Subject: Driverless delivery robot for hospitals and warehouses

Hello,

We fit out hospitals and warehouses, and we need a driverless delivery robot with a fixed flat deck and an upright touchscreen at the front. Porters load it by hand, confirm the job on the screen and send it off. We expect to take 300 a year.

It carries 300 kg. The load's centre may lie up to 100 mm ahead of or behind the deck's middle. We need at least 700 x 500 mm of free loading area, no more than 350 mm above the floor. People will sit on the edge of the deck, so 80 kg there must not tip the empty robot over.

The robot may be 700 mm wide and 1,400 mm high at most, and weigh up to 100 kg. It has to turn round in a corridor 1.6 m wide with its protection active. It should reach at least 1 m/s on the level with full load, climb 1:12 ramps, and stop, hold and restart on them. Our floors have 5 mm door sills and dips of up to 10 mm. All work is indoors, on floors that are mopped.

One charge must last 6 hours, with the robot moving 70 % of the time, out loaded and back empty. It must use our existing docks. Their two sprung contacts stand on the dock's centre line, from 91 to 111 mm and from 122 to 142 mm above the floor. They supply 29.2 V DC, and an infrared beacon guides the approach.

The robot will be assessed to ISO 3691-4. A standing person must be able to reach an emergency stop. With the power off the robot must stay where it is, yet our staff need a way to free it and push it.

Our technicians work on site, so a drive wheel or the battery must come out without dismantling the rest of the machine.

Kind regards,
Head of Equipment

**Design reasoning**

**What the ramp and the corridor ask**

I size for 400 kg: the 300 kg load and a robot at its 100 kg limit. On 1:12 the slope takes 400 x 9.81 x 0.083 = 326 N, and rolling at 2 % adds 78 N, so the tyres must pull 404 N. On the level, rolling, 0.3 m/s² and a 2 degree slope together take 335 N.

The corridor settles where the driven wheels go. With both of them near one end of a base this long, the far corners sweep a circle of about 1.55 m, and a protective field outside that no longer fits in 1.6 m. With them at mid-length the circle is 985 mm. A 0.2 m field all round makes it 1,385 mm. So two driven wheels stand at mid-length and steer by their speed difference, with a castor near each corner at x = ±352, y = ±212 mm.

**Keeping two tyres on the floor under six wheels**

Six wheels on a rigid frame leave the driven ones hanging over every dip. I let the frame stand on the castors and press each drive wheel down on a rocker, pivoted 205 mm behind the axle. It swings 4 degrees each way, which is 205 x sin 4° = 14 mm at the wheel.

How hard to press is the difficult part. The pivot is 82.5 mm high, so driving forward lifts each tyre by 40 % of its own pull. With friction of 0.6, a tyre pulls 0.48 of its standing load. Half of 404 N then needs about 420 N on each tyre. A constant preload of that size puts 840 N on two tyres, which takes nearly all the weight of an empty robot of 80 to 90 kg off its castors. The press has to grow with the payload.

The castors are therefore sprung. Each has 10 mm of travel, from 190 to 610 N, so the empty robot doesn't move them and the full load brings the frame down 10 mm. A coil spring gives the base load: 92 mm free, 74.5 fitted, about 18.5 N/mm, so 324 N. At the wheel that is 324 x 70 / 205 = 111 N, and with the module's own weight about 211 N. A polyurethane helper spring of 60 N/mm stands on each arm, 4.5 mm under a cross beam. The loaded frame squeezes it 5.5 mm, which adds 330 N. The coil adds another 22 N, for about 563 N a tyre and 544 N of pull.

The castors are bought 75 mm twin-wheel units rated at 150 kg. On the level, with the load 100 mm off centre and no help from the tyres, the worst one carries about 1,200 N of its 1,470 N.

**Drive inside the wheel**

A gearmotor in line with the wheel, some 200 mm long, would fill the 197 mm between tyre and centre line, where the cables and electronics go. I use a direct-drive outrunner in each hub: 15 N m rated, 35 peak, 139 rpm on a 165 mm tyre, or 1.2 m/s. Level running takes 335 x 0.0825 / 2 = 13.8 N m. The ramp takes 16.7 N m, above the rating but well under the peak, so it is for short climbs.

A spring-applied 30 N m brake sits beside each motor. Holding the loaded robot on 1:12 takes 13.4 N m a wheel. A key switch lifts both brakes for pushing.

The wheel turns on two 6004 bearings on a 42CrMo4 axle, clamped to the arm by four M8 screws from below. With the helper at its full 15 mm a tyre carries about 1,150 N. At the arm's face, 86 mm away, that gives about 155 MPa in the axle's flatted, bored section.

**Frame, deck and the slot between them**

Two safety scanners have to see all round. The tyres reach 165 mm and the side rails 220 mm, so the lowest clear plane lies above the rails. I leave a 36 mm slot between base and deck and scan at 243 mm. Four 25 mm posts carry the deck across it, and the mat's top comes out at 296 mm.

The chassis is welded from laser-cut S235 and sawn tube, which suits 300 a year without press tools. Payload passes from the posts into 40 x 30 x 2 side rails and on to the castors, 99 mm away. A castor at its rating bends the rail with 1,470 x 99 = 146 N m, about 98 MPa at the post's holes. The rockers and the plates that hold their pins are S355, and the pivot bores are reamed after welding. The deck is 2 mm sheet on 30 mm square tube.

The mast is a 6063 extrusion, 192 x 40 mm, with closed screw ports and a light groove in each side. Someone pulling on the screen with 150 N puts 128 N m into its foot. That is about 1.9 kN on each of the two M8 screws on the side that lifts, and about 20 MPa of shear in the deck's front rib, which takes half the moment to each side. The screen leans back 24 degrees with its centre near 1,150 mm. The stop button tops out at 1,250 mm.

The base's shell is ABS, thermoformed from 6 mm sheet in two halves. An injection tool of that size isn't justified at this volume. The skirt leans in 1 degree to leave the tool. The screen housing and camera pod are small and full of bosses, so they are moulded in PC-ABS.

**Power, dock and cables**

The dock's 29.2 V suits eight LiFePO4 cells: 25.6 V, 30 Ah, 768 Wh. I estimate 126 W on the stated duty. The charging strips are 10 mm tall, centred at 106 and 137 mm. Empty they touch the upper half of the dock's contacts, and loaded, 10 mm lower, the lower half.

The motor's and encoder's leads leave through the hollow axle and the brake's through its flange. They end in one M23 plug for each wheel, with slack for the rocker's swing. The looms lie in open notches over the battery, so they go in with their plugs on. The mast's loom runs down a tube behind the front scanner.

**Building and servicing**

The chassis, rockers and deck are welded and coated first. Posts and castors follow, then the rocker modules, jacked up against their springs and pinned. The battery slides in from the side and the trays from the ends, and the looms are laid in from above. Then come the top cover, the deck with its mast, and last the shell halves, which slide on endwise under the deck. A wheel comes down with its brake after four screws and one plug. The battery slides out sideways once the front shell's twelve screws, one strap and four plugs are off.

**Check against the brief**

- Payload: met; at most about 1,200 of 1,470 N on a castor, and 98 of S235's 235 MPa in the rail.
- Loading area: met; 815 mm free behind the mast, 578 mm wide, against 700 x 500, with rounded corners.
- Deck height: met, 296 of 350 mm.
- Width and height: met, 592 of 700 mm and 1,250 of 1,400 mm.
- Turning: met, 1,385 of 1,600 mm with its field; that of the low scanners must fit too.
- Mass: my budget was 80 kg and the pieces add up to about 91 kg, or 95 kg with the larger battery and the low scanners. That is under 100 kg, to be confirmed on the scales.
- Speed: met, 1.2 m/s against 1.
- Person on the edge: met; the robot leans on its springs but doesn't go over. At the side, with the castors turned inward, 80 kg x 105 mm = 8.4 kg m stands against 80 x 184 = 14.7.
- Ramp: met on a dry floor with the load centred, 544 N against 404 N. How long the motors stand 16.7 N m must be worked out for the buyer's longest ramp. With the load toward the rear the margin nearly goes, and a freshly mopped ramp grips less than the 0.6 I assume, so both are to be tested. At 0.4 that is a miss even with the load centred, 2 x 563 x 0.4 / 1.16 = 388 N, so the helpers must be stiffened to suit the measured grip with the load at the rear, and the axle checked for the higher tyre load.
- Starting at the foot of a ramp: missed with full load. In a hollow deeper than about 5 mm the helpers come free and the pull falls to about 200 N, so the robot must cross that spot rolling. With the load 100 mm forward, 0.5 + 300 / 400 x 100 / 704 = 61 % of the weight stands on the front castors. Half on the slope it then needs 326 x 0.61 + 78 = 277 N, so stronger coils must be worked out that still leave the empty castors loaded. Empty, the kink of a 1:12 ramp is about 352 x 0.083 / 2 = 15 mm deep, more than the rocker's 14 mm, so the rocker must drop 5 degrees, 205 x sin 5° = 18 mm; to be tested.
- Dips of 10 mm: met rolling, as the rocker drops 14 mm and the tyres stay loaded; starting in one with full load is to be tested.
- Sills of 5 mm: to be tested, taken rolling. Starting with the front castors against one is a miss with full load, 2 x 700 x 0.575 = 805 N against 544 N, so it needs a run-up or larger castors.
- Six hours: missed as the pack ages. A new one lasts 768 / 126 = 6.1 h, to be tested. Aged to 80 % it lasts 4.9 h, and the low scanners add about 8 W, so it must grow to 45 Ah, 1,152 x 0.8 / 134 = 6.9 h, and 3.9 kg heavier.
- Holding and stopping: met on a dry ramp with the load centred, 30 N m against 13.4 and 544 N of grip against 326 N. On a mopped one the stopping distance must be worked out against the 1.3 m field. At its foot, where the tyres lose grip, about 200 N against 326 x 0.61 = 199 N leaves no margin, so the stronger coils must cover this too; to be tested.
- Hand release: met. The brakes lift electrically, and a battery that has cut itself off would first have to be woken at the charge socket. So a 24 V inlet below the key switch takes a hand-held pack, which comes with the robot and lifts both brakes with 2 x 24 / 24 = 2 A. Its plug parts the robot's own battery from that circuit.
- Dock, stop button and service access: met; the strips stay within 91 to 111 and 122 to 142 mm, the button is at 1,250 mm, and wheel and battery come out as described.
- Mopped floors: to be tested. Walls and hoods keep the wheels' spray from the electronics, and the hubs are sealed. The floor plate's air slots and the brakes are open, so they need shields or seals if water gets in.
- ISO 3691-4: missed as it stands. The scanners see nothing below 243 mm, or 233 mm loaded, so a person lying down can pass under the beam. The downward camera isn't a safety device, and there is no bumper or low rear sensor. That is the price of the slot, and it needs low safety scanners that cover both ends and the sides before assessment.

**Next**

None of these changes is in the model below yet. All three hold up its release.

1. Place the low scanners.
2. Settle coils, helpers and rocker together, then try wet ramps.
3. Find room for the larger pack.

design.py (build123d, millimetres) builds the pieces and their assembly, and ends with product, the parts list, where each made piece names the folder of its shop programs. Its other words: bodies: what moves as one, the first standing still; joins: how the copies of a body hold; joints: a tree, each at 0 in the pose drawn; holds_by: the pair that keeps a setting, or hand, or load; stops: copies that meet at the end of a range; rolls: how it runs on the floor; springs: their two ends; cables: drawn only; order: each copy with the way it comes from, and how far; show: about six seconds of the product at work; along: threaded on before the wire is fixed; bends: pressed aside as the other moves; carries: the load of its use; yearly: how many are made in a year; spec: the ratings, loads, sizes and flows of such a product; drives: what moves each axis; tools: tool points with their payload. Part 1 of 4:

FILE: design.py
"""L-300E flat-deck delivery robot: 300 kg on a fixed deck, two hub motors on sprung rockers, four sprung castors and a screen mast at the front (-x)."""

import functools
import math

from build123d import *


# Base shell
BASE_L, BASE_W, BASE_R = 871, 592, 90
SKIRT_Z, CREASE_Z, SHELL_TOP = 56, 192, 224
SKIRT_DRAFT = 1  # the skirt leans in, to leave the forming tool
SHOULDER_LEAN, CREASE_R, BROW_R = 33, 7, 5
SHELL_T, COVER_T, COVER_TOP = 3.6, 3, 223  # the shell is formed from 6 mm sheet
OPENING_IN, COVER_GAP = 29, 1  # the top opening, in from the skirt's edge
SHELL_SEAM = 0.6  # between the twin screws: each half slides off endwise, under the deck
END_SCREW_Y, SIDE_SCREW_X, TWIN_SCREW_PITCH = 138, 237, 19
LOW_SCREW_Z, HIGH_SCREW_Z, COVER_SCREW_IN, TWIN_COVER_PITCH = 112, 208, 37, 96
BRACKET_T, BRACKET_W, TWIN_BRACKET_W, TWIN_WING_W, BRACKET_REACH, TAB_PLAY = 3, 26, 40, 14, 47, 0.2

# Docking face
STRIP_L, STRIP_H, STRIP_R, STRIP_EDGE, STRIP_PROUD, STRIP_ZS = 68, 10, 3, 1.5, 9, (106, 137)
SONAR_D, SONAR_PITCH, SONAR_Z = 16, 26, 166
RECEIVER_D, RECEIVER_Z = 14, sum(STRIP_ZS) / 2
DOCK_X, DOCK_T, DOCK_W, DOCK_TOP, DOCK_POCKET, DOCK_GAP = -429, 14, 96, 182, 4, 0.75
STRIP_SCREW_Y, SONAR_SCREW_Y, RECEIVER_SCREW_Y, DOCK_SCREW_Y = 27, 29, 13, 35
DOCK_PLAY, DOCK_THREAD, STRIP_THREAD, PCB_T = 0.1, 15, 7.5, 1.6
CONTACT_SLEEVE, CONTACT_HOLE, TERMINAL_T, WASHER = (8, 4.3, 12), 8.5, 1, (7.6, 4.1, 0.9)  # the terminal is clamped on brass, not on the laminate
TERMINAL_Z = -DOCK_POCKET - CONTACT_SLEEVE[2]

# Service panel in the rear wall
PANEL_X, PANEL_T, PANEL_W, PANEL_TOP, PANEL_FOOT, PANEL_SCREW = 425, 2, 180, 160, 28, (16, 60)  # its switches stay within the skirt
HATCH_W, HATCH_H, HATCH_R, HATCH_Z = 160, 56, 8, 120
BARREL_D, BARREL_L, SOCKET_Y, BUTTON_YS, SWITCH_Y = 22, 28, -58, (-25, 7), 50  # 22 mm panel units, IEC 60947-5-1
INLET_D, INLET_AT = 12, (-9, -18)  # the brakes' inlet, from the hatch's middle

# Welded chassis
FLOOR_Z, FLOOR_T, FLOOR_IN = 59, 3, 5
FLOOR_TOP = FLOOR_Z + FLOOR_T
RAIL_Y, RAIL_L, RAIL_W, RAIL_H, RAIL_WALL, RAIL_R = 212, 810, 40, 30, 2, 4
RAIL_TOP = COVER_TOP - COVER_T
RAIL_UNDER = RAIL_TOP - RAIL_H
FRONT_X, MIDDLE_X, REAR_X, CROSS_T, CROSS_W, CROSS_TOP = -223, -99, 181, 2, 480, 214  # the battery lies between the first two cross members
CROSS_XS = (FRONT_X, MIDDLE_X, REAR_X)
REAR_WINDOW, REAR_WINDOW_Z, BEAM_GATE, REAR_WING = (140, 36, 10), 92, (24, 60), (280, 100)  # the wings: reach, height
WALL_Y, WALL_T = 76, 2  # the bay walls shut the wheels out
SPLASH_Y, SPLASH_T, SPLASH_TOP = 132, 1.5, 165  # the first is the outer face
WHEEL_WELL, NOSE_WELL, ARM_WELL, PIVOT_WELL_W, BEAM_WELL_YS, CASTOR_WELL_R = (92, 266), (35, 278), (140, 84), 36, (194, 222), 76
PAD_T, PAD_W, HOOD_L, HOOD_REACH = 5, 76, 140, 79
GUSSET_T, GUSSET_Y, GUSSET_TOE, GUSSET_TIP = 3, 225, -396, -380
LOOM_D, LOOM_WALL, LOOM_Z = 25, 2.5, (195, 258)
LOOM_X = FRONT_X + (CROSS_T + LOOM_D) / 2
LANE_Y, LANE_Z, NOTCH_W, TRIM_T, TRIM_LEG = 55, 188, 30, 1.2, 3  # the looms are laid into open notches, with their plugs on
TIE_XS, TIE_HOLE, TIE_LOOP, TIE_W = (-35, 130), 6.5, 28, 4.8
ACCESS_D, RIB_HOLE_D = 18, 20  # the first passes the head of an M10 cap screw

# Castors
CASTOR_X, CASTOR_D, CASTOR_W, CASTOR_TREAD, CASTOR_TRAIL = 352, 75, 60, 23, 28
CASTOR_H, CASTOR_PLATE, CASTOR_PLATE_T, CASTOR_PITCH, CASTOR_RACE, CASTOR_PIN = 142, 70, 5, 54, 52, 12
CASTOR_TRAVEL, CASTOR_SPRING = 10, (35, 26, 40)  # the spring as fitted: outside, bore, length
PLUNGER_D, PLUNGER_NECK, PLUNGER_BORE, PLUNGER_FLOOR, PLUNGER_PLAY, PLUNGER_LIP = 44, 41, 37, 4, 0.06, 6

# Drive wheel: z runs outward from the middle of the tyre
TYRE_D, TYRE_W, TYRE_EDGE, TRACK = 165, 46, 8, 440
AXLE_Z = TYRE_D / 2  # the wheels stand on the floor, with the rockers level
HUB_D, HUB_LIP_D, HUB_BORE, HUB_STEP_D, HUB_BOSS_D, HUB_FILLET = 144, 147, 128, 120, 56, 3
ROOM_Z, HUB_MOUTH, HUB_FACE, HUB_NOSE, LID_FACE, LID_BOSS, LID_NOSE = 37, -39, 42, 55, -44, -53, -65
CAP_D, CAP_T, MANDREL_THREAD = 37, 5, 12  # a mandrel in the axle's tip passes the open hub and guides the stator into the magnets
DISC_D, DISC_BORE, DISC_T, DISC_SEAT = 64, 45, 0.8, (64.04, 0.5)  # a recess, turned with the bearing's seat, centres the encoder's disc
BEARING_BORE, BEARING_D, BEARING_W, BEARING_LAND = 20, 42, 12, 35  # 6004-2RS
BEARING_SEAT, KEY_PRESS = BEARING_D - 0.02, 0.03  # N7 for the turning outer rings, P9 for the key
END_FLOAT = 0.3  # the standing inner rings slide on h6, so that the lid's screws cannot jam the bearings
SEAL_D, SEAL_W, SEAL_LIP_D, SEAL_DEPTH = 35, 7, 30, 7.5  # DIN 3760 A 20 x 35 x 7
LID_SPIGOT, LID_PCD, LID_SCREWS, LID_THREAD, HEX_AF, HEX_BLANK = HUB_BORE - 0.06, 136, 6, 13, 41, 46
SPIGOT_END, SPIGOT_BORE, RING_BORE, RING_CORD, RING_Z, RING_GROOVE = -33, 118, 125, 1.5, -36, (125.6, 2)  # the O-ring is squeezed 20 %
STATOR_D, STATOR_BORE, STACK, TEETH, MAGNETS, AIR_GAP, MAGNET_T, END_TURN = 115, 72, 60, 27, 30, 0.5, 3, 5.5
AXLE_SEAT_D, AXLE_COLLAR_D, AXLE_BORE, AXLE_FLAT, AXLE_END = 25, 30, 10, 8, -121
COLLAR_Z, LEAD_SLOT = (-28, -12), (14, 8)
POTTING_L, PHASE_LEAD, SENSOR_LEAD = 15, (4.5, -1.5), (2, 2.8)  # leads: diameter, height over the axis
CORE_PRESS, AXLE_PRESS, SPOKE_WINDOW = 0.09, 0.07, (25, 12, 26)  # windows: radius, width, angle
SLIDE_PLAY, SLIDE_TAPER, AXLE_SLIDE, CORE_SLIDE = 0.2, 1, 17, 5  # both press seats begin with a loose length, on which key and tongue enter
FLANGE_D, FLANGE_T, CORE_KEY = 78, 2, (6, 2)  # the stack stops on the flange, and a tongue of its sheets clocks it
CARRIER_T = STACK / 2 + FLANGE_T - COLLAR_Z[1]
KEY_W, KEY_H, KEY_L, KEY_SUNK, KEY_HUB = 8, 7, 25, 4, 3.3  # DIN 6885 A
KEY_Z, KEY_PLAY, KEY_FLARE = COLLAR_Z[1] + CARRIER_T - KEY_L / 2, 0.06, (13, 5)  # the carrier's keyway is D10; its flare: place, radius
READER_SCREWS, READER_THREAD, READER_H = [(0, -20.5), (0, -32)], 6, 3
BRAKE_D, BRAKE_Z, BRAKE_DISC_D, BRAKE_DISC_Z, BRAKE_GAP = 138, (-78, -49.5), 112, (-59.5, -54), 0.2
BRAKE_PILOT, BRAKE_PCD, BRAKE_ANGLES, BRAKE_THREAD, BRAKE_LEAD_R, BRAKE_LEAD_HOLE = 50, 126, (30, 150, 270), 12, 42, 8
MOUNT_BOSS, MOUNT_HUB, MOUNT_SPIGOT = (104, 8), (32, 10), (BRAKE_PILOT - 0.03, 4)  # the brake's flange: diameters, and heights from the brake's seat
MOUNT_RIM_T = 4  # its rim is thin, so that the screws' heads pass the arm as the wheel comes down
BRAKE_SLEEVE = (BRAKE_LEAD_HOLE + 0.2, 4, MOUNT_BOSS[1])  # it keeps the brake's lead off the flange: outside, bore, length
AXLE_END_D = BEARING_BORE - 0.02  # ground to slide in the flange's H7 bore
ARM_SIDE, CIRCLIP_Z = BRAKE_Z[0] - MOUNT_BOSS[1], BRAKE_Z[0] + MOUNT_HUB[1]  # the flange lies between these
CIRCLIP_T, CIRCLIP_GROOVE, CIRCLIP_BACK, CIRCLIP_LUG, CIRCLIP_GAP, CIRCLIP_HOLE = 1.2, (19, 1.3), 2.6, 4, 3.6, 2  # DIN 471
DOWEL_D, DOWEL_L, DOWEL_AT, DOWEL_PLAY, DOWEL_DEEP = 6, 16, (33, -14), 0.3, 10  # ISO 2338 m6; they take the brake's torque to the clamp
WHEEL_PLUG_AT, PLUG_THREAD, PLUG_REACH, PLUG_DROP, SOCKET_DEEP = (-70, 156), 23, 31, 36, 22  # M23, in the bay wall
BRAKE_LOOP = 35  # the brake's lead dips under the plug, so that it stays slack when the wheel hangs

# Rockers. Each carries a drive wheel, which its springs press on the floor; heights are from the pivot, but those named _Z are from the floor.
PIVOT_X, SWING = 205, 4
PIN_D, PIN_PLAY, PIN_STUB, BUSH_D, BUSH_L, BUSH_FLANGE = 16, 0.05, 10, 18, 12, 1
EYE_T, EYE_R, EYE_TOP, LUG_TOE, LUG_TOP, LUG_HEAD = 6, 22, 46, 35, 125, 36
EYE_YS = (SPLASH_Y + EYE_T, RAIL_Y + RAIL_W / 2)  # the faces between which the rocker turns
TUBE_D, TUBE_PLAY, END_PLAY = 30, 0.2, 1
TUBE_L = EYE_YS[1] - EYE_YS[0] - 2 * BUSH_FLANGE - END_PLAY
PIN_L = EYE_YS[1] - EYE_YS[0] + 2 * EYE_T + PIN_STUB
KEEPER_L, KEEPER_W, KEEPER_T, KEEPER_PITCH, KEEPER_EDGE, KEEPER_PLAY, PULLER_THREAD = 36, 16, 3, 20, 5, 0.2, 6
KEEPER_SLOT = KEEPER_T + KEEPER_PLAY
CLAMP_L, CLAMP_W, CLAMP_T, CLAMP_GAP, CLAMP_PITCH, CLAMP_THREAD = 80, 32, 15, 0.5, (36, 16), 20
ARM_L, ARM_W, ARM_HEAD, ARM_TOP, ARM_NECK, ARM_FILLET, ARM_FOOT = 115, 34, 54, 30, 15, 9, CLAMP_GAP - AXLE_FLAT
ARM_Y = TRACK / 2 + ARM_SIDE - ARM_W / 2
CASTOR_BEAM_T, CASTOR_BEAM_R, CASTOR_BEAM_FILLET, HORN_X, HORN_L, HORN_FOOT, HORN_TOP = 12, 25, 40, 300, 30, 25, 37.5
CROSS_TUBE_WALL, CROSS_TUBE_PROUD = 4, 4  # the tube passes behind the tyre, from the arm to the castor beam
CROSS_TUBE_YS = (ARM_Y - ARM_W / 2 - CROSS_TUBE_PROUD, RAIL_Y + CASTOR_BEAM_T / 2 + CROSS_TUBE_PROUD)
BUFFER_D, BUFFER_L, BUFFER_STUD, BUFFER_THREAD = 25, 15, 10, 12
HELPER_L, STOP_BEAM_L, STOP_BEAM_Z = 25, 260, 157  # the payload brings the stop beam down on the helper springs
SPRING_X, SPRING_D, SPRING_WIRE, SPRING_COILS, SPRING_FREE = 135, 30, 4, 8, 92
SEAT_D, SEAT_T, SEAT_SPIGOT, SEAT_PILOT, SEAT_HOLE = 32, 4, (20, 8), (6, 5), (6.2, 7)  # the last three: diameter, length
SPRING_Z = AXLE_Z + CASTOR_BEAM_R + SEAT_T
SPRING_L = RAIL_UNDER - SEAT_T - SPRING_Z

# Battery and electronics
BATTERY_L, BATTERY_W, BATTERY_H, BATTERY_X = 440, 120, 90, (FRONT_X + MIDDLE_X) / 2  # it slides out to the right, with the front shell off
BATTERY_PORTS, BATTERY_PORT, BATTERY_PORT_Z = {"dock": -48, "data": -28, "socket": 28, "load": 48}, (16, 20, 22), 60
STRAP_T, STRAP_W, STRAP_GAP, STRAP_LIP, STRAP_TOE, STRAP_SCREW = 3, 32, 0.5, 34, 33, (8, 23)
FOAM_L, FOAM_T, FOAM_SET = 26, 4, 2.8  # each strap squeezes its pad by 30 %
STRAP_H = BATTERY_H + FOAM_SET
TRAY_XS, TRAY_L, TRAY_W, TRAY_T, TRAY_RISE, TRAY_PITCH = (-317, 285), 180, 246, 2, 10, (164, 230)
TRAY_Z = FLOOR_TOP + TRAY_RISE
TRAY_TOP = TRAY_Z + TRAY_T
LUG_T = 3
COMPUTER_AT, COMPUTER, COMPUTER_PITCH = (-342, -50), (100, 140, 42), (114, 100)
DRIVE_AT, DRIVE, DRIVE_PITCH = (272, 0), (96, 150, 32), (60, 164)
CONTACTOR_AT, CONTACTOR, CONTACTOR_PITCH = (343, -78), (40, 42, 52), (0, 54)
FUSE_AT, FUSE, FUSE_PITCH = (343, 72), (26, 54, 22), (0, 66)
BOARD_FUSE_AT, BOARD_FUSE, BOARD_FUSE_PITCH = (343, -6), (16, 30, 20), (0, 42)
RELEASE_FUSE_AT, RESISTOR_AT, RESISTOR = (294, -104), (236, -104), (16, 30, 14)  # both lie lengthwise, on the board fuse's pitch
RELAY_AT, RELAY, RELAY_PITCH = (275, 106), (96, 34, 90), (108, 0)
IMU_AT, IMU, IMU_PITCH = (50, 0), (30, 36, 14), (0, 48)
MONITOR_AT, MONITOR, MONITOR_PITCH = (105, 0), (45, 96, 70), (0, 108)  # both encoders' leads pass through it
BOARD_AT, BOARD_L, BOARD_W, STANDOFF_L = (TRAY_XS[0], 72), 150, 96, 8
BOARD_HOLES = [(x, y) for x in (-70, 0, 70) for y in (-43, 43)]
BOARD_PLUGS = {  # on the controller board, from its middle
    "supply": (52, 38), "relay": (66, 28.5), "stop": (66, 9), "release": (66, -6), "right brake": (67, -19), "left brake": (67, -32), "light": (34, 40), "head": (18, 40),
    "drive": (51, -41), "computer": (33, -41), "battery": (14.5, -41), "inertial": (-34, -40), "sonar": (-66, 14), "receiver": (-66, -8),
}
SCANNER_X, SCANNER_W, SCANNER_HEAD_D, SCANNER_TOP, SHELF_Z = 262, 60, 54, 256, 180
SCANNER_SCREWS = [(22, 0), (-22, -22), (-22, 22)]
SHELF_T, SHELF_W, SHELF_DROP, SHELF_SCREW = 3, 66, 30, (22, 160)
SHELF_ROOTS = [abs(x) + CROSS_T / 2 for x in (FRONT_X, REAR_X)]

# Deck
POST_X, POST_D = 253, 25
DECK_L, DECK_W, DECK_R, DECK_Z, DECK_TOP = 858, 578, 92, 260, 294
MAT_T, MAT_IN, MAT_FRONT, MAT_CORNER = 2, 2.5, -397, 25
DECK_SCREW = (-421, 128)
DECK_T, RIM_T, BEAM, BEAM_WALL, BEAM_R, BEAM_L, RIB_XS = 2, 1.5, 30, 2, 4, 836, (-351, -122, 122, 351)
BEAM_Z = DECK_TOP - DECK_T - BEAM / 2
RIB_L, POST_L = 2 * RAIL_Y - BEAM, BEAM_Z - BEAM / 2 - RAIL_TOP
FOOT_W, FOOT_LEG, FOOT_T, FOOT_NOTCH = 60, 30, 7, 26  # rolled angle, EN 10056
LOOM_SLOT, RIM_SEAM = (26, 36), 0.4
LOOM_SLEEVE, CAMERA_SLEEVE = (20.5, 16, BEAM), (12.3, 8, 16)  # outside, bore, length

# Mast: heights from the deck
MAST_X, MAST_D, MAST_W, MAST_R, SLOPE_Z, LIGHT_W = -406, 40, 192, 10, 760, 13
MAST_L, MAST_WALL, PORT_PITCH, PORT_D, PORT_BOSS, PORT_THREAD = 847, 3, (20, 132), 6.8, 14, 26
GROOVE_W, GROOVE_LIP, GROOVE_DEEP, GUIDE_PLAY, GUIDE_WALL, GUIDE_MITRE = 16, 1.5, 8, 0.2, 1.6, 60
GUIDE_GAP = 2  # the light guides stand on the deck, and grow into this gap under the head when warm
LED_L, LED_W, LED_T, LED_Z, LED_HOLE = 740, 10, 2, 34, (20, 8)
TONGUE_T, TONGUE_W, TONGUE_END, TONGUE_SCREW_Y, TONGUE_SCREW_ZS, TONGUE_REACH = 5, 72, 702, 22, (712, 742), 76
CAMERA_HOLE_D, CAMERA_HOLE_ZS, PLUG_D = 12, (692, 722), 10

# Head: x across, y up the screen, z out of the glass
HEAD_W, HEAD_H, HEAD_R, HEAD_DEEP, HEAD_LEAN, HEAD_UP = 277, 188, 22, 50, 24, 82
HEAD_DRAFT, HEAD_BACK_R, BEZEL_T, BEZEL_R = 1.5, 6, 5, 2
GLASS_W, GLASS_H, GLASS_R, GLASS_T, GLASS_GAP = 268, 179, 18, 2, 0.5
WALL, ROOT_R, TAPE_T, LCD, LIP_T, LIP_H = 2.5, 0.6, 0.5, (229, 149, 5), 1.4, 2
HEAD_POSTS = [(x, y) for x in (-122, 122) for y in (-70, 70)] + [(-45, 80), (45, 80)]
POST_END, HEAD_POST_D, HEAD_WELL_D, BOSS_D, BEZEL_INSERT = -17, 11, 7, 8, 5
HEAD_SCREWS = [(x, y) for x in (-26, 26) for y in (-56, -20)]
HEAD_WAY, HEAD_WAY_D, HEAD_LIP_D = (0, -38), 26, 20  # the plastic lip keeps the loom off the metal
FRAME_T, FRAME_W, FRAME_Y, TAB_W, TAB_REACH = 3, 140, (-68, 56), 32, 14
SCREEN_BOARD_AT, SCREEN_BOARD, SCREEN_BOARD_PITCH = (0, 18), (116, 64), (108, 56)
SPEAKER_X, SPEAKER_Y, SPEAKER, GRILLE = 113, -10, (30, 70, 16), (18, 2.5, 6, 8)  # slots: length, width, pitch, count
ANTENNAS = [(0, 68), (-85, 66)]
STOP_AT, STOP_D, STOP_TOP = (-382, -92), 27, 1250
STOP_Z, STOP_NECK, STOP_THREAD, STOP_TRAVEL, STOP_HOLE = 1212, 20, 16, 4, 24  # 16 mm panel unit

# Camera pod: x from the mast's face, z from the pod's lower edge
POD_Z, POD_W, POD_H, POD_R = 660, 124, 90, 6
POD_NOSE, POD_FACE_LEAN, POD_CHIN, POD_FLARE, POD_ROOF = (-39.5, 60), 15, 35, 17, 2
WINDOW_W, WINDOW_H, WINDOW_R, WINDOW_T, EYE, EYE_UP = 83, 44, 6, 2, (36, 23, 4), 6
FUNNEL, FUNNEL_DEEP = (75, 36, 4), 3.7  # the window's face sinks from this rim to the eye
WINDOW_BACK, WINDOW_BACK_UP, WINDOW_BACK_T = (63, 33, 4), 2.5, 2.5  # it holds the funnel's floor
SLOT_W, SLOT_H, SLOT_AT = 60, 16, 29
POD_FACE_T, POD_BOSS_D, POD_BOSS_Y, POD_BOSS_ZS, POD_INSERT, PANE = 4, 9, 43, (21, 76), 6, (66, 20, 1.5)
BLOCK_W, BLOCK_ZS, BLOCK_FLOOR, BLOCK_WELL_D, FRONT_SEAT, LOWER_SEAT = 72, (22, 76), 4, 10, 17, 14.5
CAMERA_W, CAMERA_SCREW_Y, CAMERA_EAR, CAMERA_THREAD = 52, 31, 3, 6

# Fasteners
CLEAR = {2.5: 2.9, 3: 3.4, 4: 4.5, 5: 5.5, 8: 9, 10: 11}
PITCH = {2.5: 0.45, 3: 0.5, 4: 0.7, 5: 0.8, 6: 1, 8: 1.25, 10: 1.5, 12: 1, 16: 1, 22: 1, 23: 1}
CLINCH_HOLE = {3: 4.2, 4: 5.4, 5: 6.4}
SINK_D, LEAD_IN = 6.72, 0.5

UP = (Align.CENTER, Align.CENTER, Align.MIN)
DOWN = (Align.CENTER, Align.CENTER, Align.MAX)
SIDES = (-1, 1)
CORNERS = [(a, b) for a in SIDES for b in SIDES]


def sin(angle):
    return math.sin(math.radians(angle))


def cos(angle):
    return math.cos(math.radians(angle))


def tan(angle):
    return math.tan(math.radians(angle))


def facing(point, way):
    """A place whose z axis points that way."""
    return Plane(origin=point, z_dir=way).location


def outward(b, x, y, z):
    """A place on side b, whose z axis points out of that side and whose y axis points up."""
    return Plane((x, b * y, z), x_dir=(-b, 0, 0), z_dir=(0, b, 0)).location


def grid(pitch, middle=(0, 0)):
    """The corners of a screw pattern; a pitch of 0 gives a pair."""
    return sorted({(middle[0] + a * pitch[0] / 2, middle[1] + b * pitch[1] / 2) for a, b in CORNERS})


def inset(z):
    """How far the shell's outside lies in from the skirt's edge at that height."""
    return (min(z, CREASE_Z) - SKIRT_Z) * tan(SKIRT_DRAFT) + max(z - CREASE_Z, 0) * tan(SHOULDER_LEAN)


def crossing(a, b):
    """Where the lines that two planes make in the side view cross, as (x, z)."""
    (p, q), (r, s) = (a.z_dir.X, a.z_dir.Z), (b.z_dir.X, b.z_dir.Z)
    u, v = a.z_dir.dot(a.origin), b.z_dir.dot(b.origin)
    return (u * s - v * q) / (p * s - q * r), (p * v - r * u) / (p * s - q * r)


def bent_section(points, t, r):
    """The section of a bent sheet: one face runs through the points, the metal lies to their left, r is the inner radius."""
    face = [Vector(p) for p in points]
    ways = [(b - a).normalized() for a, b in zip(face, face[1:])]
    left = [Vector(-w.Y, w.X) for w in ways]
    back = [p + (m + n) * (t / (1 + m.dot(n))) for p, m, n in zip(face, left[:1] + left, left + left[-1:])]
    outer = [a.cross(b).Z > 0 for a, b in zip(ways, ways[1:])]
    with BuildSketch() as section:
        with BuildLine():
            FilletPolyline(*face, radius=[r + t * k for k in outer])
            FilletPolyline(*back, radius=[r + t * (not k) for k in outer])
            Line(face[0], back[0])
            Line(face[-1], back[-1])
        make_face()
    return section.sketch


def turned_section(points):
    """Half the section of a piece that is round about z, from (diameter, z) points."""
    with BuildSketch(Plane.XZ) as section:
        Polygon(*[(d / 2, z) for d, z in points], align=None)
    return section.sketch


def rims(part, *circles):
    """The round edges about z with these (diameter, z)."""
    return [e for e in part.edges().filter_by(GeomType.CIRCLE) for d, z in circles if abs(e.radius - d / 2) < 1e-3 and abs(e.arc_center.Z - z) < 1e-3]


# Places. A station stands on the floor under the skirt's edge, with x pointing inward.
STATIONS = [Location((a * BASE_L / 2, b * END_SCREW_Y, 0), (0, 0, 90 + 90 * a)) for a, b in CORNERS]
STATIONS += [Location((a * SIDE_SCREW_X, b * BASE_W / 2, 0), (0, 0, -90 * b)) for a, b in CORNERS]
TWIN_STATIONS = [Location((0, b * BASE_W / 2, 0), (0, 0, -90 * b)) for b in SIDES]
WALL_SCREWS = [facing((inset(z), 0, z), (-cos(lean), 0, sin(lean))) for z, lean in ((LOW_SCREW_Z, SKIRT_DRAFT), (HIGH_SCREW_Z, SHOULDER_LEAN))]
TWIN_SCREWS = [Pos(0, b * TWIN_SCREW_PITCH / 2) * screw for screw in WALL_SCREWS for b in SIDES]
SHELL_SCREWS = [s * screw for s in STATIONS for screw in WALL_SCREWS] + [s * screw for s in TWIN_STATIONS for screw in TWIN_SCREWS]
TOP_SCREW = Pos(COVER_SCREW_IN, 0, COVER_TOP)
TWIN_TOP_SCREWS = [Pos(0, b * TWIN_COVER_PITCH / 2) * TOP_SCREW for b in SIDES]
COVER_SCREWS = [s * TOP_SCREW for s in STATIONS] + [s * screw for s in TWIN_STATIONS for screw in TWIN_TOP_SCREWS]
POSTS = grid((2 * POST_X, 2 * RAIL_Y))
CASTORS = [Location((a * CASTOR_X, b * RAIL_Y, CASTOR_H), (0, 0, 90 - 90 * a)) for a, b in CORNERS]
WHEELS = [outward(b, 0, TRACK / 2, AXLE_Z) for b in SIDES]
BRAKE_SCREWS = [(BRAKE_PCD / 2 * cos(angle), BRAKE_PCD / 2 * sin(angle)) for angle in BRAKE_ANGLES]
BRAKE_LEADS = [(BRAKE_LEAD_R * cos(angle), BRAKE_LEAD_R * sin(angle)) for angle in BRAKE_ANGLES[:2]]  # turned by one screw, the same brake has its lead in front on either side
DOWELS = [(a * DOWEL_AT[0], DOWEL_AT[1]) for a in SIDES]
WHEEL_PLUGS = [outward(b, WHEEL_PLUG_AT[0], WALL_Y + WALL_T, WHEEL_PLUG_AT[1]) for b in SIDES]
PIVOTS = [outward(b, PIVOT_X, sum(EYE_YS) / 2, AXLE_Z) for b in SIDES]
SPRING_SEATS = [seat for b in SIDES for seat in (Pos(SPRING_X, b * RAIL_Y, SPRING_Z - SEAT_T), Location((SPRING_X, b * RAIL_Y, RAIL_UNDER), (180, 0, 0)))]
KEEPERS = [outward(b, PIVOT_X, EYE_YS[1] + EYE_T, AXLE_Z) for b in SIDES]
KEEPER_SCREWS = [(a * KEEPER_PITCH / 2, KEEPER_EDGE + KEEPER_W / 2) for a in SIDES]
STRAP_SCREWS = [(BATTERY_X + a * STRAP_SCREW[0], b * (BATTERY_L / 2 + STRAP_SCREW[1])) for b in SIDES for a in SIDES]
TRAY_SCREWS = [spot for x in TRAY_XS for spot in grid(TRAY_PITCH, (x, 0))]
COMPUTER_SCREWS = grid(COMPUTER_PITCH, COMPUTER_AT)
POWER_SCREWS = grid(DRIVE_PITCH, DRIVE_AT) + grid(CONTACTOR_PITCH, CONTACTOR_AT) + grid(FUSE_PITCH, FUSE_AT) + grid(BOARD_FUSE_PITCH, BOARD_FUSE_AT) + grid(RELAY_PITCH, RELAY_AT)
POWER_SCREWS += grid(BOARD_FUSE_PITCH[::-1], RELEASE_FUSE_AT) + grid(BOARD_FUSE_PITCH[::-1], RESISTOR_AT)
FLOOR_UNIT_SCREWS = grid(IMU_PITCH, IMU_AT) + grid(MONITOR_PITCH, MONITOR_AT)
BOARD_SCREWS = [(BOARD_AT[0] + x, BOARD_AT[1] + y) for x, y in BOARD_HOLES]
DOCK_SCREWS = [(DOCK_X + DOCK_T / 2, b * DOCK_SCREW_Y) for b in SIDES]
PANEL_SCREWS = [(PANEL_X - PANEL_SCREW[0], b * PANEL_SCREW[1]) for b in SIDES]
DOCK = Plane((DOCK_X, 0, 0), x_dir=(0, -1, 0), z_dir=(-1, 0, 0))
PANEL = Plane((PANEL_X, 0, HATCH_Z), x_dir=(0, 1, 0), z_dir=(1, 0, 0))
PANEL_YS = (SOCKET_Y, *BUTTON_YS, SWITCH_Y)
STRIP_SCREWS = [(b * STRIP_SCREW_Y, z) for z in STRIP_ZS for b in SIDES]
TERMINALS = [(0, z) for z in STRIP_ZS]
SENSOR_SCREWS = [(b * y, z) for y, z in ((SONAR_SCREW_Y, SONAR_Z), (RECEIVER_SCREW_Y, RECEIVER_Z)) for b in SIDES]
ENDS = [Rot(0, 0, 90 - 90 * a) for a in SIDES]
MAST = Pos(MAST_X, 0, DECK_TOP)
FOOT = Location((RIB_XS[0] - BEAM / 2, 0, DECK_TOP - DECK_T), (0, 180, 0))
FOOT_SCREWS = [(FOOT.position.X - DECK_SCREW[0], b * DECK_SCREW[1]) for b in SIDES]
SLOPE = Plane((-MAST_D / 2, 0, SLOPE_Z), x_dir=(0, -1, 0), z_dir=(-cos(HEAD_LEAN), 0, sin(HEAD_LEAN)))
HEAD = MAST * SLOPE.location * Pos(0, HEAD_UP, HEAD_DEEP)
STOP = Pos(*STOP_AT, STOP_Z)
STOP_SEAT = Plane(HEAD.inverse() * STOP)  # the button's panel, as the head sees it
FRAME_Z = WALL - HEAD_DEEP
POD = MAST * Pos(-MAST_D / 2, 0, POD_Z)
POD_FACE = Plane((POD_NOSE[0], 0, POD_NOSE[1]), x_dir=(0, -1, 0), z_dir=(-cos(POD_FACE_LEAN), 0, sin(POD_FACE_LEAN)))
POD_UNDER = Plane((-SLOT_AT * cos(POD_CHIN), 0, SLOT_AT * sin(POD_CHIN)), x_dir=(0, -1, 0), z_dir=(-sin(POD_CHIN), 0, -cos(POD_CHIN)))
CAMERA_SEATS = [POD_FACE.location * Pos(0, EYE_UP, -FRONT_SEAT), POD_UNDER.location * Pos(0, 0, -LOWER_SEAT)]
POD_BOSSES = [(b * POD_BOSS_Y, z) for b in SIDES for z in POD_BOSS_ZS]
TONGUE_SCREWS = [(b * TONGUE_SCREW_Y, z) for z in TONGUE_SCREW_ZS for b in SIDES]


# Chassis
def make_floor_plate():
    (wheel_x, wheel_y), (nose_x, nose_y), (arm_x, arm_y), (inner, outer) = WHEEL_WELL, NOSE_WELL, ARM_WELL, EYE_YS
    (front, rear), (near, far) = (PIVOT_X + a * PIVOT_WELL_W / 2 for a in SIDES), BEAM_WELL_YS
    well = [(-wheel_x, arm_y), (arm_x, arm_y), (arm_x, near), (front, near), (front, inner), (rear, inner), (rear, near), (CASTOR_X, near), (CASTOR_X, far), (rear, far),
            (rear, outer), (wheel_x, outer), (wheel_x, wheel_y), (nose_x, wheel_y), (nose_x, nose_y), (-nose_x, nose_y), (-nose_x, wheel_y), (-wheel_x, wheel_y)]
    tab = inset(FLOOR_TOP) + SHELL_T + BRACKET_T + TAB_PLAY / 4
    with BuildPart() as floor:
        with BuildSketch() as plan:
            Rectangle(BASE_L - 2 * FLOOR_IN, BASE_W - 2 * FLOOR_IN)
            with GridLocations(2 * CASTOR_X, 2 * RAIL_Y, 2, 2):
                Circle(CASTOR_WELL_R, mode=Mode.SUBTRACT)
            with GridLocations(2 * CASTOR_X + 100, 2 * RAIL_Y + 100, 2, 2):  # the corners beyond the castors
                Rectangle(100, 212, mode=Mode.SUBTRACT)
                Rectangle(212, 100, mode=Mode.SUBTRACT)
            for b in SIDES:  # rocker and wheel come up through this well
                Polygon(*[(x, b * y) for x, y in well[::b]], align=None, mode=Mode.SUBTRACT)
            fillet(plan.vertices(), 4)
            for stations, width in ((STATIONS, BRACKET_W), (TWIN_STATIONS, TWIN_BRACKET_W)):  # notches locate the shell's brackets
                with Locations(*stations):
                    Rectangle(2 * tab, width + TAB_PLAY, mode=Mode.SUBTRACT)
            with Locations(*[(x, 0) for x in TRAY_XS]), GridLocations(24, 0, 5, 1):  # air comes in under the trays
                SlotOverall(170, 10, rotation=90, mode=Mode.SUBTRACT)
            with Locations((BATTERY_X, 0)), GridLocations(0, 140, 1, 3):
                RectangleRounded(80, 115, 12, mode=Mode.SUBTRACT)
            with Locations(*POSTS[:2]):
                Circle(ACCESS_D / 2, mode=Mode.SUBTRACT)
            with Locations(*DOCK_SCREWS, *PANEL_SCREWS):
                Circle(CLEAR[5] / 2, mode=Mode.SUBTRACT)
            with Locations(*STRAP_SCREWS, *TRAY_SCREWS, *FLOOR_UNIT_SCREWS):
                Circle(4 / 2, mode=Mode.SUBTRACT)
        extrude(amount=FLOOR_T)
    return floor.part


def cable_notch(grow=0):
    with BuildSketch() as notch:
        Circle(NOTCH_W / 2 + grow)
        Rectangle(NOTCH_W + 2 * grow, CROSS_TOP - LANE_Z, align=(Align.CENTER, Align.MIN))
    return notch.sketch


def make_cross_member():
    notch = RAIL_Y - RAIL_W / 2
    half = [(CROSS_W / 2, FLOOR_TOP), (CROSS_W / 2, RAIL_UNDER), (notch, RAIL_UNDER), (notch, CROSS_TOP)]
    with BuildPart() as member:
        with BuildSketch(Plane.YZ):
            Polygon(*half, *[(-y, z) for y, z in half[::-1]], align=None)
            with Locations(*[(b * LANE_Y, LANE_Z) for b in SIDES]):
                add(cable_notch(), mode=Mode.SUBTRACT)
            with Locations(*[(b * SHELF_SCREW[0], SHELF_SCREW[1]) for b in SIDES]):
                Circle(CLINCH_HOLE[5] / 2, mode=Mode.SUBTRACT)
        extrude(amount=CROSS_T / 2, both=True)
    return member.part


def make_rear_cross_member():
    wing = [(CROSS_W / 2, 0), (REAR_WING[0], 0), (REAR_WING[0], 2 * FLOOR_T), (CROSS_W / 2, REAR_WING[1])]
    with BuildPart() as member:
        add(make_cross_member())
        with BuildSketch(Plane.YZ):  # the wings stiffen the gates' outer legs and the floor beside the wheels
            for b in SIDES:
                Polygon(*[(b * y, FLOOR_TOP + z) for y, z in wing[::b]], align=None)
        extrude(amount=CROSS_T / 2, both=True)
        with BuildSketch(Plane.YZ):
            with Locations((0, REAR_WINDOW_Z)):  # the drive's plugs pass here
                RectangleRounded(*REAR_WINDOW)
            with Locations(*[(b * RAIL_Y, FLOOR_TOP) for b in SIDES]):  # the castor beams swing in these gates
                SlotOverall(2 * BEAM_GATE[1], BEAM_GATE[0], rotation=90)
        extrude(amount=CROSS_T, both=True, mode=Mode.SUBTRACT)
    return member.part


def make_bay_wall():
    with BuildPart() as wall:
        with BuildSketch(Plane.XZ):
            with Locations((MIDDLE_X + CROSS_T / 2, FLOOR_TOP)):
                Rectangle(REAR_X - MIDDLE_X - CROSS_T, CROSS_TOP - FLOOR_TOP, align=Align.MIN)
            with Locations((0, STOP_BEAM_Z)):
                RectangleRounded(BEAM + 2 * TAB_PLAY, BEAM + 2 * TAB_PLAY, BEAM_R, mode=Mode.SUBTRACT)
            with Locations(WHEEL_PLUG_AT):
                Circle(BARREL_D / 2 + 0.15, mode=Mode.SUBTRACT)
            with Locations(*[(x, LANE_Z) for x in TIE_XS]):
                Circle(TIE_HOLE / 2, mode=Mode.SUBTRACT)
        extrude(amount=WALL_T / 2, both=True)
    return wall.part


def make_splash_wall():
    """It runs up to a rear castor's hood, and keeps the dirt of the rocker's well from the drive tray."""
    with BuildPart() as wall:
        with BuildSketch(Plane.XZ) as outline:
            with Locations((REAR_X + CROSS_T / 2, FLOOR_TOP)):
                Rectangle(CASTOR_X - HOOD_L / 2 - REAR_X - CROSS_T / 2, SPLASH_TOP - FLOOR_TOP, align=Align.MIN)
            fillet(outline.vertices().group_by(Axis.X)[-1].sort_by(Axis.Y)[-1], 30)
            with Locations((PIVOT_X, AXLE_Z)):  # the reamer runs out here
                Circle(PIN_D / 2 + 2, mode=Mode.SUBTRACT)
        extrude(amount=SPLASH_T / 2, both=True)
    return wall.part


def make_stop_beam():
    """Its ends reach through the bay walls, over the arms' helper springs."""
    return deck_tube(STOP_BEAM_L)


def make_side_rail():
    with BuildPart() as rail:
        with BuildSketch(Plane.YZ):
            RectangleRounded(RAIL_W, RAIL_H, RAIL_R)
            offset(amount=-RAIL_WALL, mode=Mode.SUBTRACT)
        extrude(amount=RAIL_L / 2, both=True)
        with GridLocations(2 * POST_X, 0, 2, 1):
            Hole(CLEAR[10] / 2)
            Cylinder(ACCESS_D / 2, RAIL_H, align=DOWN, mode=Mode.SUBTRACT)
        with Locations((SPRING_X, 0, -RAIL_H / 2)):  # it locates the upper spring seat
            Hole(SEAT_HOLE[0] / 2, SEAT_HOLE[1])
    return rail.part


def make_castor_pad():
    """A hood over a castor, with y pointing outward: its flange stands on the floor plate and shields the electronics."""
    section = bent_section([(-HOOD_REACH, FLOOR_TOP - CASTOR_H), (-HOOD_REACH, 0), (PAD_W / 2, 0)], PAD_T, PAD_T)
    with BuildPart() as pad:
        extrude(Plane.YZ * section, HOOD_L / 2, both=True)
        chamfer(pad.edges().filter_by(Axis.Z).group_by(Axis.Y)[-1], (HOOD_L - PAD_W) / 2)
        with GridLocations(CASTOR_PITCH, CASTOR_PITCH, 2, 2):
            Hole(CLEAR[8] / 2, PAD_T)
    return pad.part


def make_castor_gusset():
    """It stands along the way of travel, and ties a castor's pad to rail and floor, and at the front to the cross member."""
    back, step, seat = FRONT_X - CROSS_T / 2, CASTOR_WELL_R - CASTOR_X, CASTOR_H + PAD_T
    with BuildPart() as gusset:
        with BuildSketch(Plane.XZ) as outline:
            Polygon((back, FLOOR_TOP), (back, RAIL_UNDER), (GUSSET_TIP, RAIL_UNDER), (GUSSET_TOE, seat), (step, seat), (step, FLOOR_TOP), align=None)
            fillet(outline.vertices().sort_by_distance((step, seat))[0], 8)
        extrude(amount=GUSSET_T / 2, both=True)
    return gusset.part


def make_loom_tube():
    with BuildPart() as tube:
        Cylinder(LOOM_D / 2, LOOM_Z[1] - LOOM_Z[0], align=UP)
        Hole(LOOM_D / 2 - LOOM_WALL)
    return tube.part


def shell_bracket(width, screws, reach):
    """It is welded into a notch of the floor plate, follows the inside of skirt and shoulder, and ends under the top cover."""
    skirt, shoulder = (Plane(screw).offset(-SHELL_T) for screw in WALL_SCREWS)
    face = [(reach, RAIL_TOP), crossing(shoulder, Plane.XY.offset(RAIL_TOP)), crossing(skirt, shoulder), crossing(skirt, Plane.XY.offset(FLOOR_Z))]
    with BuildPart() as bracket:
        extrude(Plane.XZ * bent_section(face, BRACKET_T, BRACKET_T), width / 2, both=True)
        with Locations(*screws):
            Hole(3 / 2, 8)
    return bracket.part


def make_shell_bracket():
    return shell_bracket(BRACKET_W, [*WALL_SCREWS, TOP_SCREW], BRACKET_REACH)


def make_twin_bracket():
    """It reaches the side rail, and carries the narrow strip of floor beside the wheel."""
    with BuildPart() as bracket:
        add(shell_bracket(TWIN_BRACKET_W, TWIN_SCREWS, BASE_W / 2 - EYE_YS[1]))
        with BuildSketch(Plane.XY.offset(RAIL_TOP)):  # two wings take the top cover's screws
            with Locations((COVER_SCREW_IN, 0)):
                SlotCenterToCenter(TWIN_COVER_PITCH, TWIN_WING_W, rotation=90)
        extrude(amount=-BRACKET_T)
        with Locations(*TWIN_TOP_SCREWS):
            Hole(3 / 2, 8)
    return bracket.part


# Rockers: the plates are drawn about the pivot's axis, the arm about the cross tube's
BEARER_FRONT, BEARER_FOOT = REAR_X + CROSS_T / 2 - PIVOT_X, FLOOR_TOP - AXLE_Z


def make_pivot_lug():
    """The outer bearer of the pin, between floor plate, rear cross member and side rail."""
    with BuildPart() as lug:
        with BuildSketch(Plane.XZ):
            Polygon((BEARER_FRONT, BEARER_FOOT), (LUG_TOE, BEARER_FOOT), (BEARER_FRONT + LUG_HEAD, LUG_TOP), (BEARER_FRONT, LUG_TOP), align=None)
            Circle(PIN_D / 2, mode=Mode.SUBTRACT)
            with Locations(*KEEPER_SCREWS):
                Circle(5 / 2, mode=Mode.SUBTRACT)
        extrude(amount=EYE_T / 2, both=True)
        chamfer(lug.edges().filter_by(GeomType.CIRCLE).filter_by(lambda e: abs(e.radius - PIN_D / 2) < 1e-3), LEAD_IN)
    return lug.part

def make_pivot_eye():
    """The inner bearer of the pin, in the corner of floor plate, rear cross member and splash wall."""
    with BuildPart() as eye:
        with BuildSketch(Plane.XZ):
            Polygon((BEARER_FRONT, BEARER_FOOT), (EYE_R, BEARER_FOOT), (EYE_R, EYE_R), (BEARER_FRONT, EYE_TOP), align=None)
            Circle(PIN_D / 2, mode=Mode.SUBTRACT)
        extrude(amount=EYE_T / 2, both=True)
        chamfer(eye.edges().filter_by(GeomType.CIRCLE).filter_by(lambda e: abs(e.radius - PIN_D / 2) < 1e-3), LEAD_IN)
    return eye.part


def make_cross_tube():
    return sleeve(TUBE_D, TUBE_D - 2 * CROSS_TUBE_WALL, CROSS_TUBE_YS[1] - CROSS_TUBE_YS[0])


def make_pivot_tube():
    with BuildPart() as tube:
        Cylinder(TUBE_D / 2, TUBE_L)
        Hole(BUSH_D / 2)
        chamfer(tube.edges().filter_by(GeomType.CIRCLE), LEAD_IN)
    return tube.part


def arm_profile():
    front, rear = -ARM_L - ARM_HEAD / 2, -ARM_L + ARM_HEAD / 2
    ramp = rear + ARM_TOP - ARM_NECK
    with BuildSketch() as profile:
        Polygon((0, ARM_NECK), (ramp, ARM_NECK), (rear, ARM_TOP), (front, ARM_TOP), (front, ARM_FOOT), (0, ARM_FOOT), align=None)
        Circle(EYE_R)
        hollows = [(ramp, ARM_NECK), *[(-math.sqrt(EYE_R**2 - z**2), z) for z in (ARM_NECK, ARM_FOOT)]]
        fillet([profile.vertices().sort_by_distance(spot)[0] for spot in hollows], ARM_FILLET)
        with Locations((-ARM_L, -BEARING_BORE / 2)):  # the axle lies in this groove
            SlotCenterToCenter(BEARING_BORE, BEARING_BORE, rotation=90, mode=Mode.SUBTRACT)
    return profile.sketch


def make_swing_arm():
    with BuildPart() as arm:
        extrude(Plane.XZ * arm_profile(), ARM_W / 2, both=True)
        with Locations(Plane.XZ):
            Hole((TUBE_D + TUBE_PLAY) / 2)
        with Locations(*[(*spot, ARM_FOOT) for spot in grid(CLAMP_PITCH, (-ARM_L, 0))]):  # the wheel is changed from below
            Hole(8 / 2, CLAMP_THREAD)
            Hole((8 - PITCH[8]) / 2, CLAMP_THREAD + 4)
        with Locations((-ARM_L, 0, ARM_TOP)):
            Hole(6 / 2, BUFFER_THREAD)
            Hole((6 - PITCH[6]) / 2, BUFFER_THREAD + 3)
    return arm.part


def make_castor_beam():
    """It runs from the cross tube over the pivot. The spring presses its nose down, and a bump stop on its horn meets the rear castor's pad when the wheel hangs."""
    x, nose = HORN_X - PIVOT_X, ARM_L - PIVOT_X
    heel, toe = x - HORN_L / 2, x + HORN_L / 2
    belly = math.degrees(math.atan2(HORN_FOOT, toe) - math.acos(CASTOR_BEAM_R / math.hypot(toe, HORN_FOOT)))
    with BuildPart() as beam:
        with BuildSketch(Plane.XZ) as outline:
            with BuildLine():
                under = CenterArc((0, 0), CASTOR_BEAM_R, -90, 90 + belly)
                eye = CenterArc((nose, 0), CASTOR_BEAM_R, 90, 180)
                Line(eye @ 1, under @ 0)
                Polyline(under @ 1, (toe, HORN_FOOT), (toe, HORN_TOP), (heel, HORN_TOP), (0, CASTOR_BEAM_R), eye @ 0)
            make_face()
            fillet(outline.vertices().sort_by_distance((0, CASTOR_BEAM_R))[0], CASTOR_BEAM_FILLET)
            with Locations((0, 0), (nose, 0)):
                Circle((TUBE_D + TUBE_PLAY) / 2, mode=Mode.SUBTRACT)
        extrude(amount=CASTOR_BEAM_T / 2, both=True)
        with Locations((x, 0, HORN_TOP)):
            Hole(6 / 2, BUFFER_THREAD)
            Hole((6 - PITCH[6]) / 2, BUFFER_THREAD + 3)
        with Locations((SPRING_X - PIVOT_X, 0, CASTOR_BEAM_R)):  # it locates the lower spring seat
            Hole(SEAT_HOLE[0] / 2, SEAT_HOLE[1])
    return beam.part


def make_spring_seat():
    """Its back lies on z = 0, and its spigot stands in the spring."""
    (spigot, spigot_l), (pilot, pilot_l) = SEAT_SPIGOT, SEAT_PILOT
    top = SEAT_T + spigot_l
    with BuildPart() as seat:
        revolve(turned_section([(0, -pilot_l), (pilot, -pilot_l), (pilot, 0), (SEAT_D, 0), (SEAT_D, SEAT_T), (spigot, SEAT_T), (spigot, top), (0, top)]), Axis.Z)
        chamfer(rims(seat, (pilot, -pilot_l), (SEAT_D, SEAT_T)), LEAD_IN)
        chamfer(rims(seat, (spigot, top)), 2 * LEAD_IN)
    return seat.part


def make_rocker_spring():
    """A coil spring with closed ends, as fitted."""
    return sleeve(SPRING_D, SPRING_D - 2 * SPRING_WIRE, SPRING_L)


def make_axle_clamp():
    """It hangs on the dowels of the brake's flange, so that wheel, brake and clamp come down as one."""
    with BuildPart() as clamp:
        with BuildSketch():
            RectangleRounded(CLAMP_L, CLAMP_W, 2)
            with GridLocations(*CLAMP_PITCH, 2, 2):
                Circle(CLEAR[8] / 2, mode=Mode.SUBTRACT)
        extrude(amount=CLAMP_T)
        with Locations(*[Plane.XZ.offset(CLAMP_W / 2) * Pos(x, CLAMP_T + AXLE_FLAT + y) for x, y in DOWELS]):
            Hole((DOWEL_D + DOWEL_PLAY) / 2, DOWEL_DEEP)
    return clamp.part


def make_pivot_pin():
    """Its outer end lies on z = 0, and is tapped for a puller."""
    with BuildPart() as pin:
        Cylinder((PIN_D - PIN_PLAY) / 2, PIN_L, align=DOWN)
        chamfer(pin.edges().filter_by(GeomType.CIRCLE), 2 * LEAD_IN)
        with Locations((0, KEEPER_EDGE - KEEPER_PLAY, -PIN_STUB)):  # the keeper stands in this slot
            Box(PIN_D, PIN_D, KEEPER_SLOT, align=(Align.CENTER, Align.MIN, Align.MIN), mode=Mode.SUBTRACT)
        Hole(PULLER_THREAD / 2, 2 * PULLER_THREAD)
        Hole((PULLER_THREAD - PITCH[PULLER_THREAD]) / 2, 2 * PULLER_THREAD + 3)
    return pin.part


def make_pin_keeper():
    with BuildPart() as keeper:
        with BuildSketch():
            with Locations((0, KEEPER_EDGE)):
                RectangleRounded(KEEPER_L, KEEPER_W, 3, align=(Align.CENTER, Align.MIN))
            with Locations(*KEEPER_SCREWS):
                Circle(CLEAR[5] / 2, mode=Mode.SUBTRACT)
        extrude(amount=KEEPER_T)
    return keeper.part


def sleeve(outer, bore, length):
    with BuildPart() as ring:
        Cylinder(outer / 2, length, align=UP)
        Hole(bore / 2)
    return ring.part


# Drive wheel
def make_hub():
    seat, recess = ROOM_Z + BEARING_W, ROOM_Z + DISC_SEAT[1]
    with BuildPart() as hub:
        revolve(turned_section([
            (HUB_BORE, HUB_MOUTH), (HUB_D, HUB_MOUTH), (HUB_D, TYRE_W / 2), (HUB_LIP_D, TYRE_W / 2), (HUB_LIP_D, HUB_FACE), (HUB_BOSS_D, HUB_FACE), (HUB_BOSS_D, HUB_NOSE), (CAP_D, HUB_NOSE),
            (CAP_D, seat), (BEARING_SEAT, seat), (BEARING_SEAT, recess), (DISC_SEAT[0], recess), (DISC_SEAT[0], ROOM_Z), (HUB_STEP_D, ROOM_Z), (HUB_STEP_D, STACK / 2), (HUB_BORE, STACK / 2),
        ]), Axis.Z)
        chamfer(rims(hub, (HUB_BORE, HUB_MOUTH), (HUB_D, HUB_MOUTH), (BEARING_SEAT, recess), (HUB_LIP_D, HUB_FACE), (CAP_D, HUB_NOSE)), LEAD_IN)
        fillet(rims(hub, (HUB_BOSS_D, HUB_FACE), (HUB_BOSS_D, HUB_NOSE)), HUB_FILLET)
        with Locations((0, 0, HUB_MOUTH)), PolarLocations(LID_PCD / 2, LID_SCREWS):
            Hole(4 / 2, LID_THREAD)
            Hole((4 - PITCH[4]) / 2, LID_THREAD + 3)
    return hub.part


def make_hub_lid():
    seat = -ROOM_Z - BEARING_W
    with BuildPart() as lid:
        revolve(turned_section([
            (BEARING_SEAT, -ROOM_Z), (SPIGOT_BORE, -ROOM_Z), (SPIGOT_BORE, SPIGOT_END), (LID_SPIGOT, SPIGOT_END), (LID_SPIGOT, HUB_MOUTH),
            (HUB_D, HUB_MOUTH), (HUB_D, LID_FACE), (HUB_BOSS_D, LID_FACE), (HUB_BOSS_D, LID_BOSS), (HEX_BLANK, LID_BOSS), (HEX_BLANK, LID_NOSE),
            (SEAL_D, LID_NOSE), (SEAL_D, LID_NOSE + SEAL_DEPTH), (SEAL_LIP_D, LID_NOSE + SEAL_DEPTH), (SEAL_LIP_D, seat - 2), (BEARING_LAND, seat - 2), (BEARING_LAND, seat), (BEARING_SEAT, seat),
        ]), Axis.Z)
        chamfer(rims(lid, (BEARING_SEAT, -ROOM_Z), (LID_SPIGOT, SPIGOT_END), (SPIGOT_BORE, SPIGOT_END), (HUB_D, LID_FACE), (SEAL_D, LID_NOSE), (HEX_BLANK, LID_NOSE)), LEAD_IN)
        fillet(rims(lid, (HUB_BOSS_D, LID_FACE)), HUB_FILLET)
        with BuildSketch(Plane.XY.offset(RING_Z)):  # the O-ring's groove
            Circle(HUB_D / 2)
            Circle(RING_GROOVE[0] / 2, mode=Mode.SUBTRACT)
        extrude(amount=RING_GROOVE[1] / 2, both=True, mode=Mode.SUBTRACT)
        with BuildSketch(Plane.XY.offset(LID_NOSE)):  # the hexagon drives the brake's disc
            Circle(HUB_BOSS_D)
            RegularPolygon(HEX_AF / 2, 6, major_radius=False, mode=Mode.SUBTRACT)
        extrude(amount=LID_BOSS - LID_NOSE, mode=Mode.SUBTRACT)
        with PolarLocations(LID_PCD / 2, LID_SCREWS):
            Hole(CLEAR[4] / 2, -LID_NOSE)
    return lid.part


def make_axle():
    tip, slide, (groove_d, groove_w) = ROOM_Z + BEARING_W, AXLE_SEAT_D - SLIDE_PLAY, CIRCLIP_GROOVE
    flank = CIRCLIP_Z + CIRCLIP_T
    with BuildPart() as axle:
        revolve(turned_section([
            (AXLE_BORE, AXLE_END), (AXLE_END_D, AXLE_END), (AXLE_END_D, flank - groove_w), (groove_d, flank - groove_w), (groove_d, flank), (BEARING_BORE, flank),
            (BEARING_BORE, END_FLOAT - ROOM_Z), (AXLE_SEAT_D, END_FLOAT - ROOM_Z), (AXLE_SEAT_D, COLLAR_Z[0]), (AXLE_COLLAR_D, COLLAR_Z[0]), (AXLE_COLLAR_D, COLLAR_Z[1]),
            (AXLE_SEAT_D, COLLAR_Z[1]), (AXLE_SEAT_D, ROOM_Z - AXLE_SLIDE - SLIDE_TAPER), (slide, ROOM_Z - AXLE_SLIDE), (slide, ROOM_Z), (BEARING_BORE, ROOM_Z), (BEARING_BORE, tip),
            (0, tip), (0, COLLAR_Z[1] + 1), (AXLE_BORE, COLLAR_Z[1] + 1 - AXLE_BORE / 2 / tan(70)),
        ]), Axis.Z)
        chamfer(rims(axle, (AXLE_END_D, AXLE_END), (BEARING_BORE, tip), (slide, ROOM_Z)), LEAD_IN)
        with Locations((0, 0, tip)):
            Hole(8 / 2, MANDREL_THREAD)
            Hole((8 - PITCH[8]) / 2, MANDREL_THREAD + 4)
        with Locations((0, -AXLE_FLAT, ARM_SIDE)):  # the clamp bears on this flat
            Box(BEARING_BORE, BEARING_BORE, ARM_SIDE - AXLE_END, align=(Align.CENTER, Align.MAX, Align.MAX), mode=Mode.SUBTRACT)
        with BuildSketch(Plane.XZ):  # the leads enter the bore here
            with Locations((0, sum(COLLAR_Z) / 2)):
                SlotOverall(*LEAD_SLOT, rotation=90)
        extrude(amount=AXLE_COLLAR_D, mode=Mode.SUBTRACT)
        with BuildSketch(Plane.XZ.offset(AXLE_SEAT_D / 2 - KEY_SUNK)):
            with Locations((0, KEY_Z)):
                SlotOverall(KEY_L, KEY_W - KEY_PRESS, rotation=90)
        extrude(amount=KEY_H, mode=Mode.SUBTRACT)
    return axle.part


def make_brake_flange():
    """Its bore lies on the ground axle, and its face and spigot square and centre the brake; the boss stops on the arm's milled side."""
    face, rim = BRAKE_Z[0], BRAKE_Z[0] - MOUNT_RIM_T
    (boss, boss_t), (hub, _), (spigot, spigot_l) = MOUNT_BOSS, MOUNT_HUB, MOUNT_SPIGOT
    with BuildPart() as flange:
        revolve(turned_section([
            (BEARING_BORE, ARM_SIDE), (boss, ARM_SIDE), (boss, rim), (BRAKE_D, rim), (BRAKE_D, face),
            (spigot, face), (spigot, face + spigot_l), (hub, face + spigot_l), (hub, CIRCLIP_Z), (BEARING_BORE, CIRCLIP_Z),
        ]), Axis.Z)
        chamfer(rims(flange, (BEARING_BORE, ARM_SIDE), (boss, ARM_SIDE), (BRAKE_D, rim), (spigot, face + spigot_l), (hub, CIRCLIP_Z), (BEARING_BORE, CIRCLIP_Z)), LEAD_IN)
        for spots, d in ((BRAKE_SCREWS, CLEAR[5]), (BRAKE_LEADS, BRAKE_LEAD_HOLE), (DOWELS, DOWEL_D)):
            with Locations(*[(*spot, face) for spot in spots]):
                Hole(d / 2, boss_t)
    return flange.part


def make_brake_sleeve():
    return sleeve(*BRAKE_SLEEVE)


def make_potting():
    """It shuts the axle's bore round both leads, and takes their pull."""
    with BuildPart() as potting:
        Cylinder(AXLE_BORE / 2 - 0.02, POTTING_L, align=UP)
        for d, height in (PHASE_LEAD, SENSOR_LEAD):
            with Locations((0, height)):
                Hole(d / 2)
    return potting.part


def carrier_windows():
    radius, width, angle = SPOKE_WINDOW
    with BuildSketch() as windows:
        for spoke in range(0, 360, 90):
            SlotArc(Edge.make_circle(radius, start_angle=spoke + 45 - angle / 2, end_angle=spoke + 45 + angle / 2), width)
    return windows.sketch


def make_stator_carrier():
    outer, slide, bore = STATOR_BORE + CORE_PRESS, STATOR_BORE - SLIDE_PLAY, AXLE_SEAT_D - AXLE_PRESS
    with BuildPart() as carrier:
        revolve(turned_section([
            (bore, 0), (slide, 0), (slide, CORE_SLIDE), (outer, CORE_SLIDE + SLIDE_TAPER), (outer, CARRIER_T - FLANGE_T), (FLANGE_D, CARRIER_T - FLANGE_T), (FLANGE_D, CARRIER_T), (bore, CARRIER_T),
        ]), Axis.Z)
        chamfer(rims(carrier, (bore, 0), (slide, 0), (FLANGE_D, CARRIER_T), (bore, CARRIER_T)), LEAD_IN)
        with Locations((0, STATOR_BORE / 2 - CORE_KEY[1])):
            Box(CORE_KEY[0], FLANGE_D, CARRIER_T, align=(Align.CENTER, Align.MIN, Align.MIN), mode=Mode.SUBTRACT)
        extrude(carrier_windows(), CARRIER_T, dir=(0, 0, 1), mode=Mode.SUBTRACT)
        Box(KEY_W + KEY_PLAY, AXLE_SEAT_D / 2 + KEY_HUB, CARRIER_T, align=(Align.CENTER, Align.MAX, Align.MIN), mode=Mode.SUBTRACT)
        with Locations((0, -KEY_FLARE[0])):  # the key's nose finds the keyway in this flare
            Cone(KEY_FLARE[1], 0, KEY_FLARE[1], align=UP, mode=Mode.SUBTRACT)
        with Locations(*[(*spot, CARRIER_T) for spot in READER_SCREWS]):
            Hole(2.5 / 2, READER_THREAD)
            Hole((2.5 - PITCH[2.5]) / 2, READER_THREAD + 2)
    return carrier.part
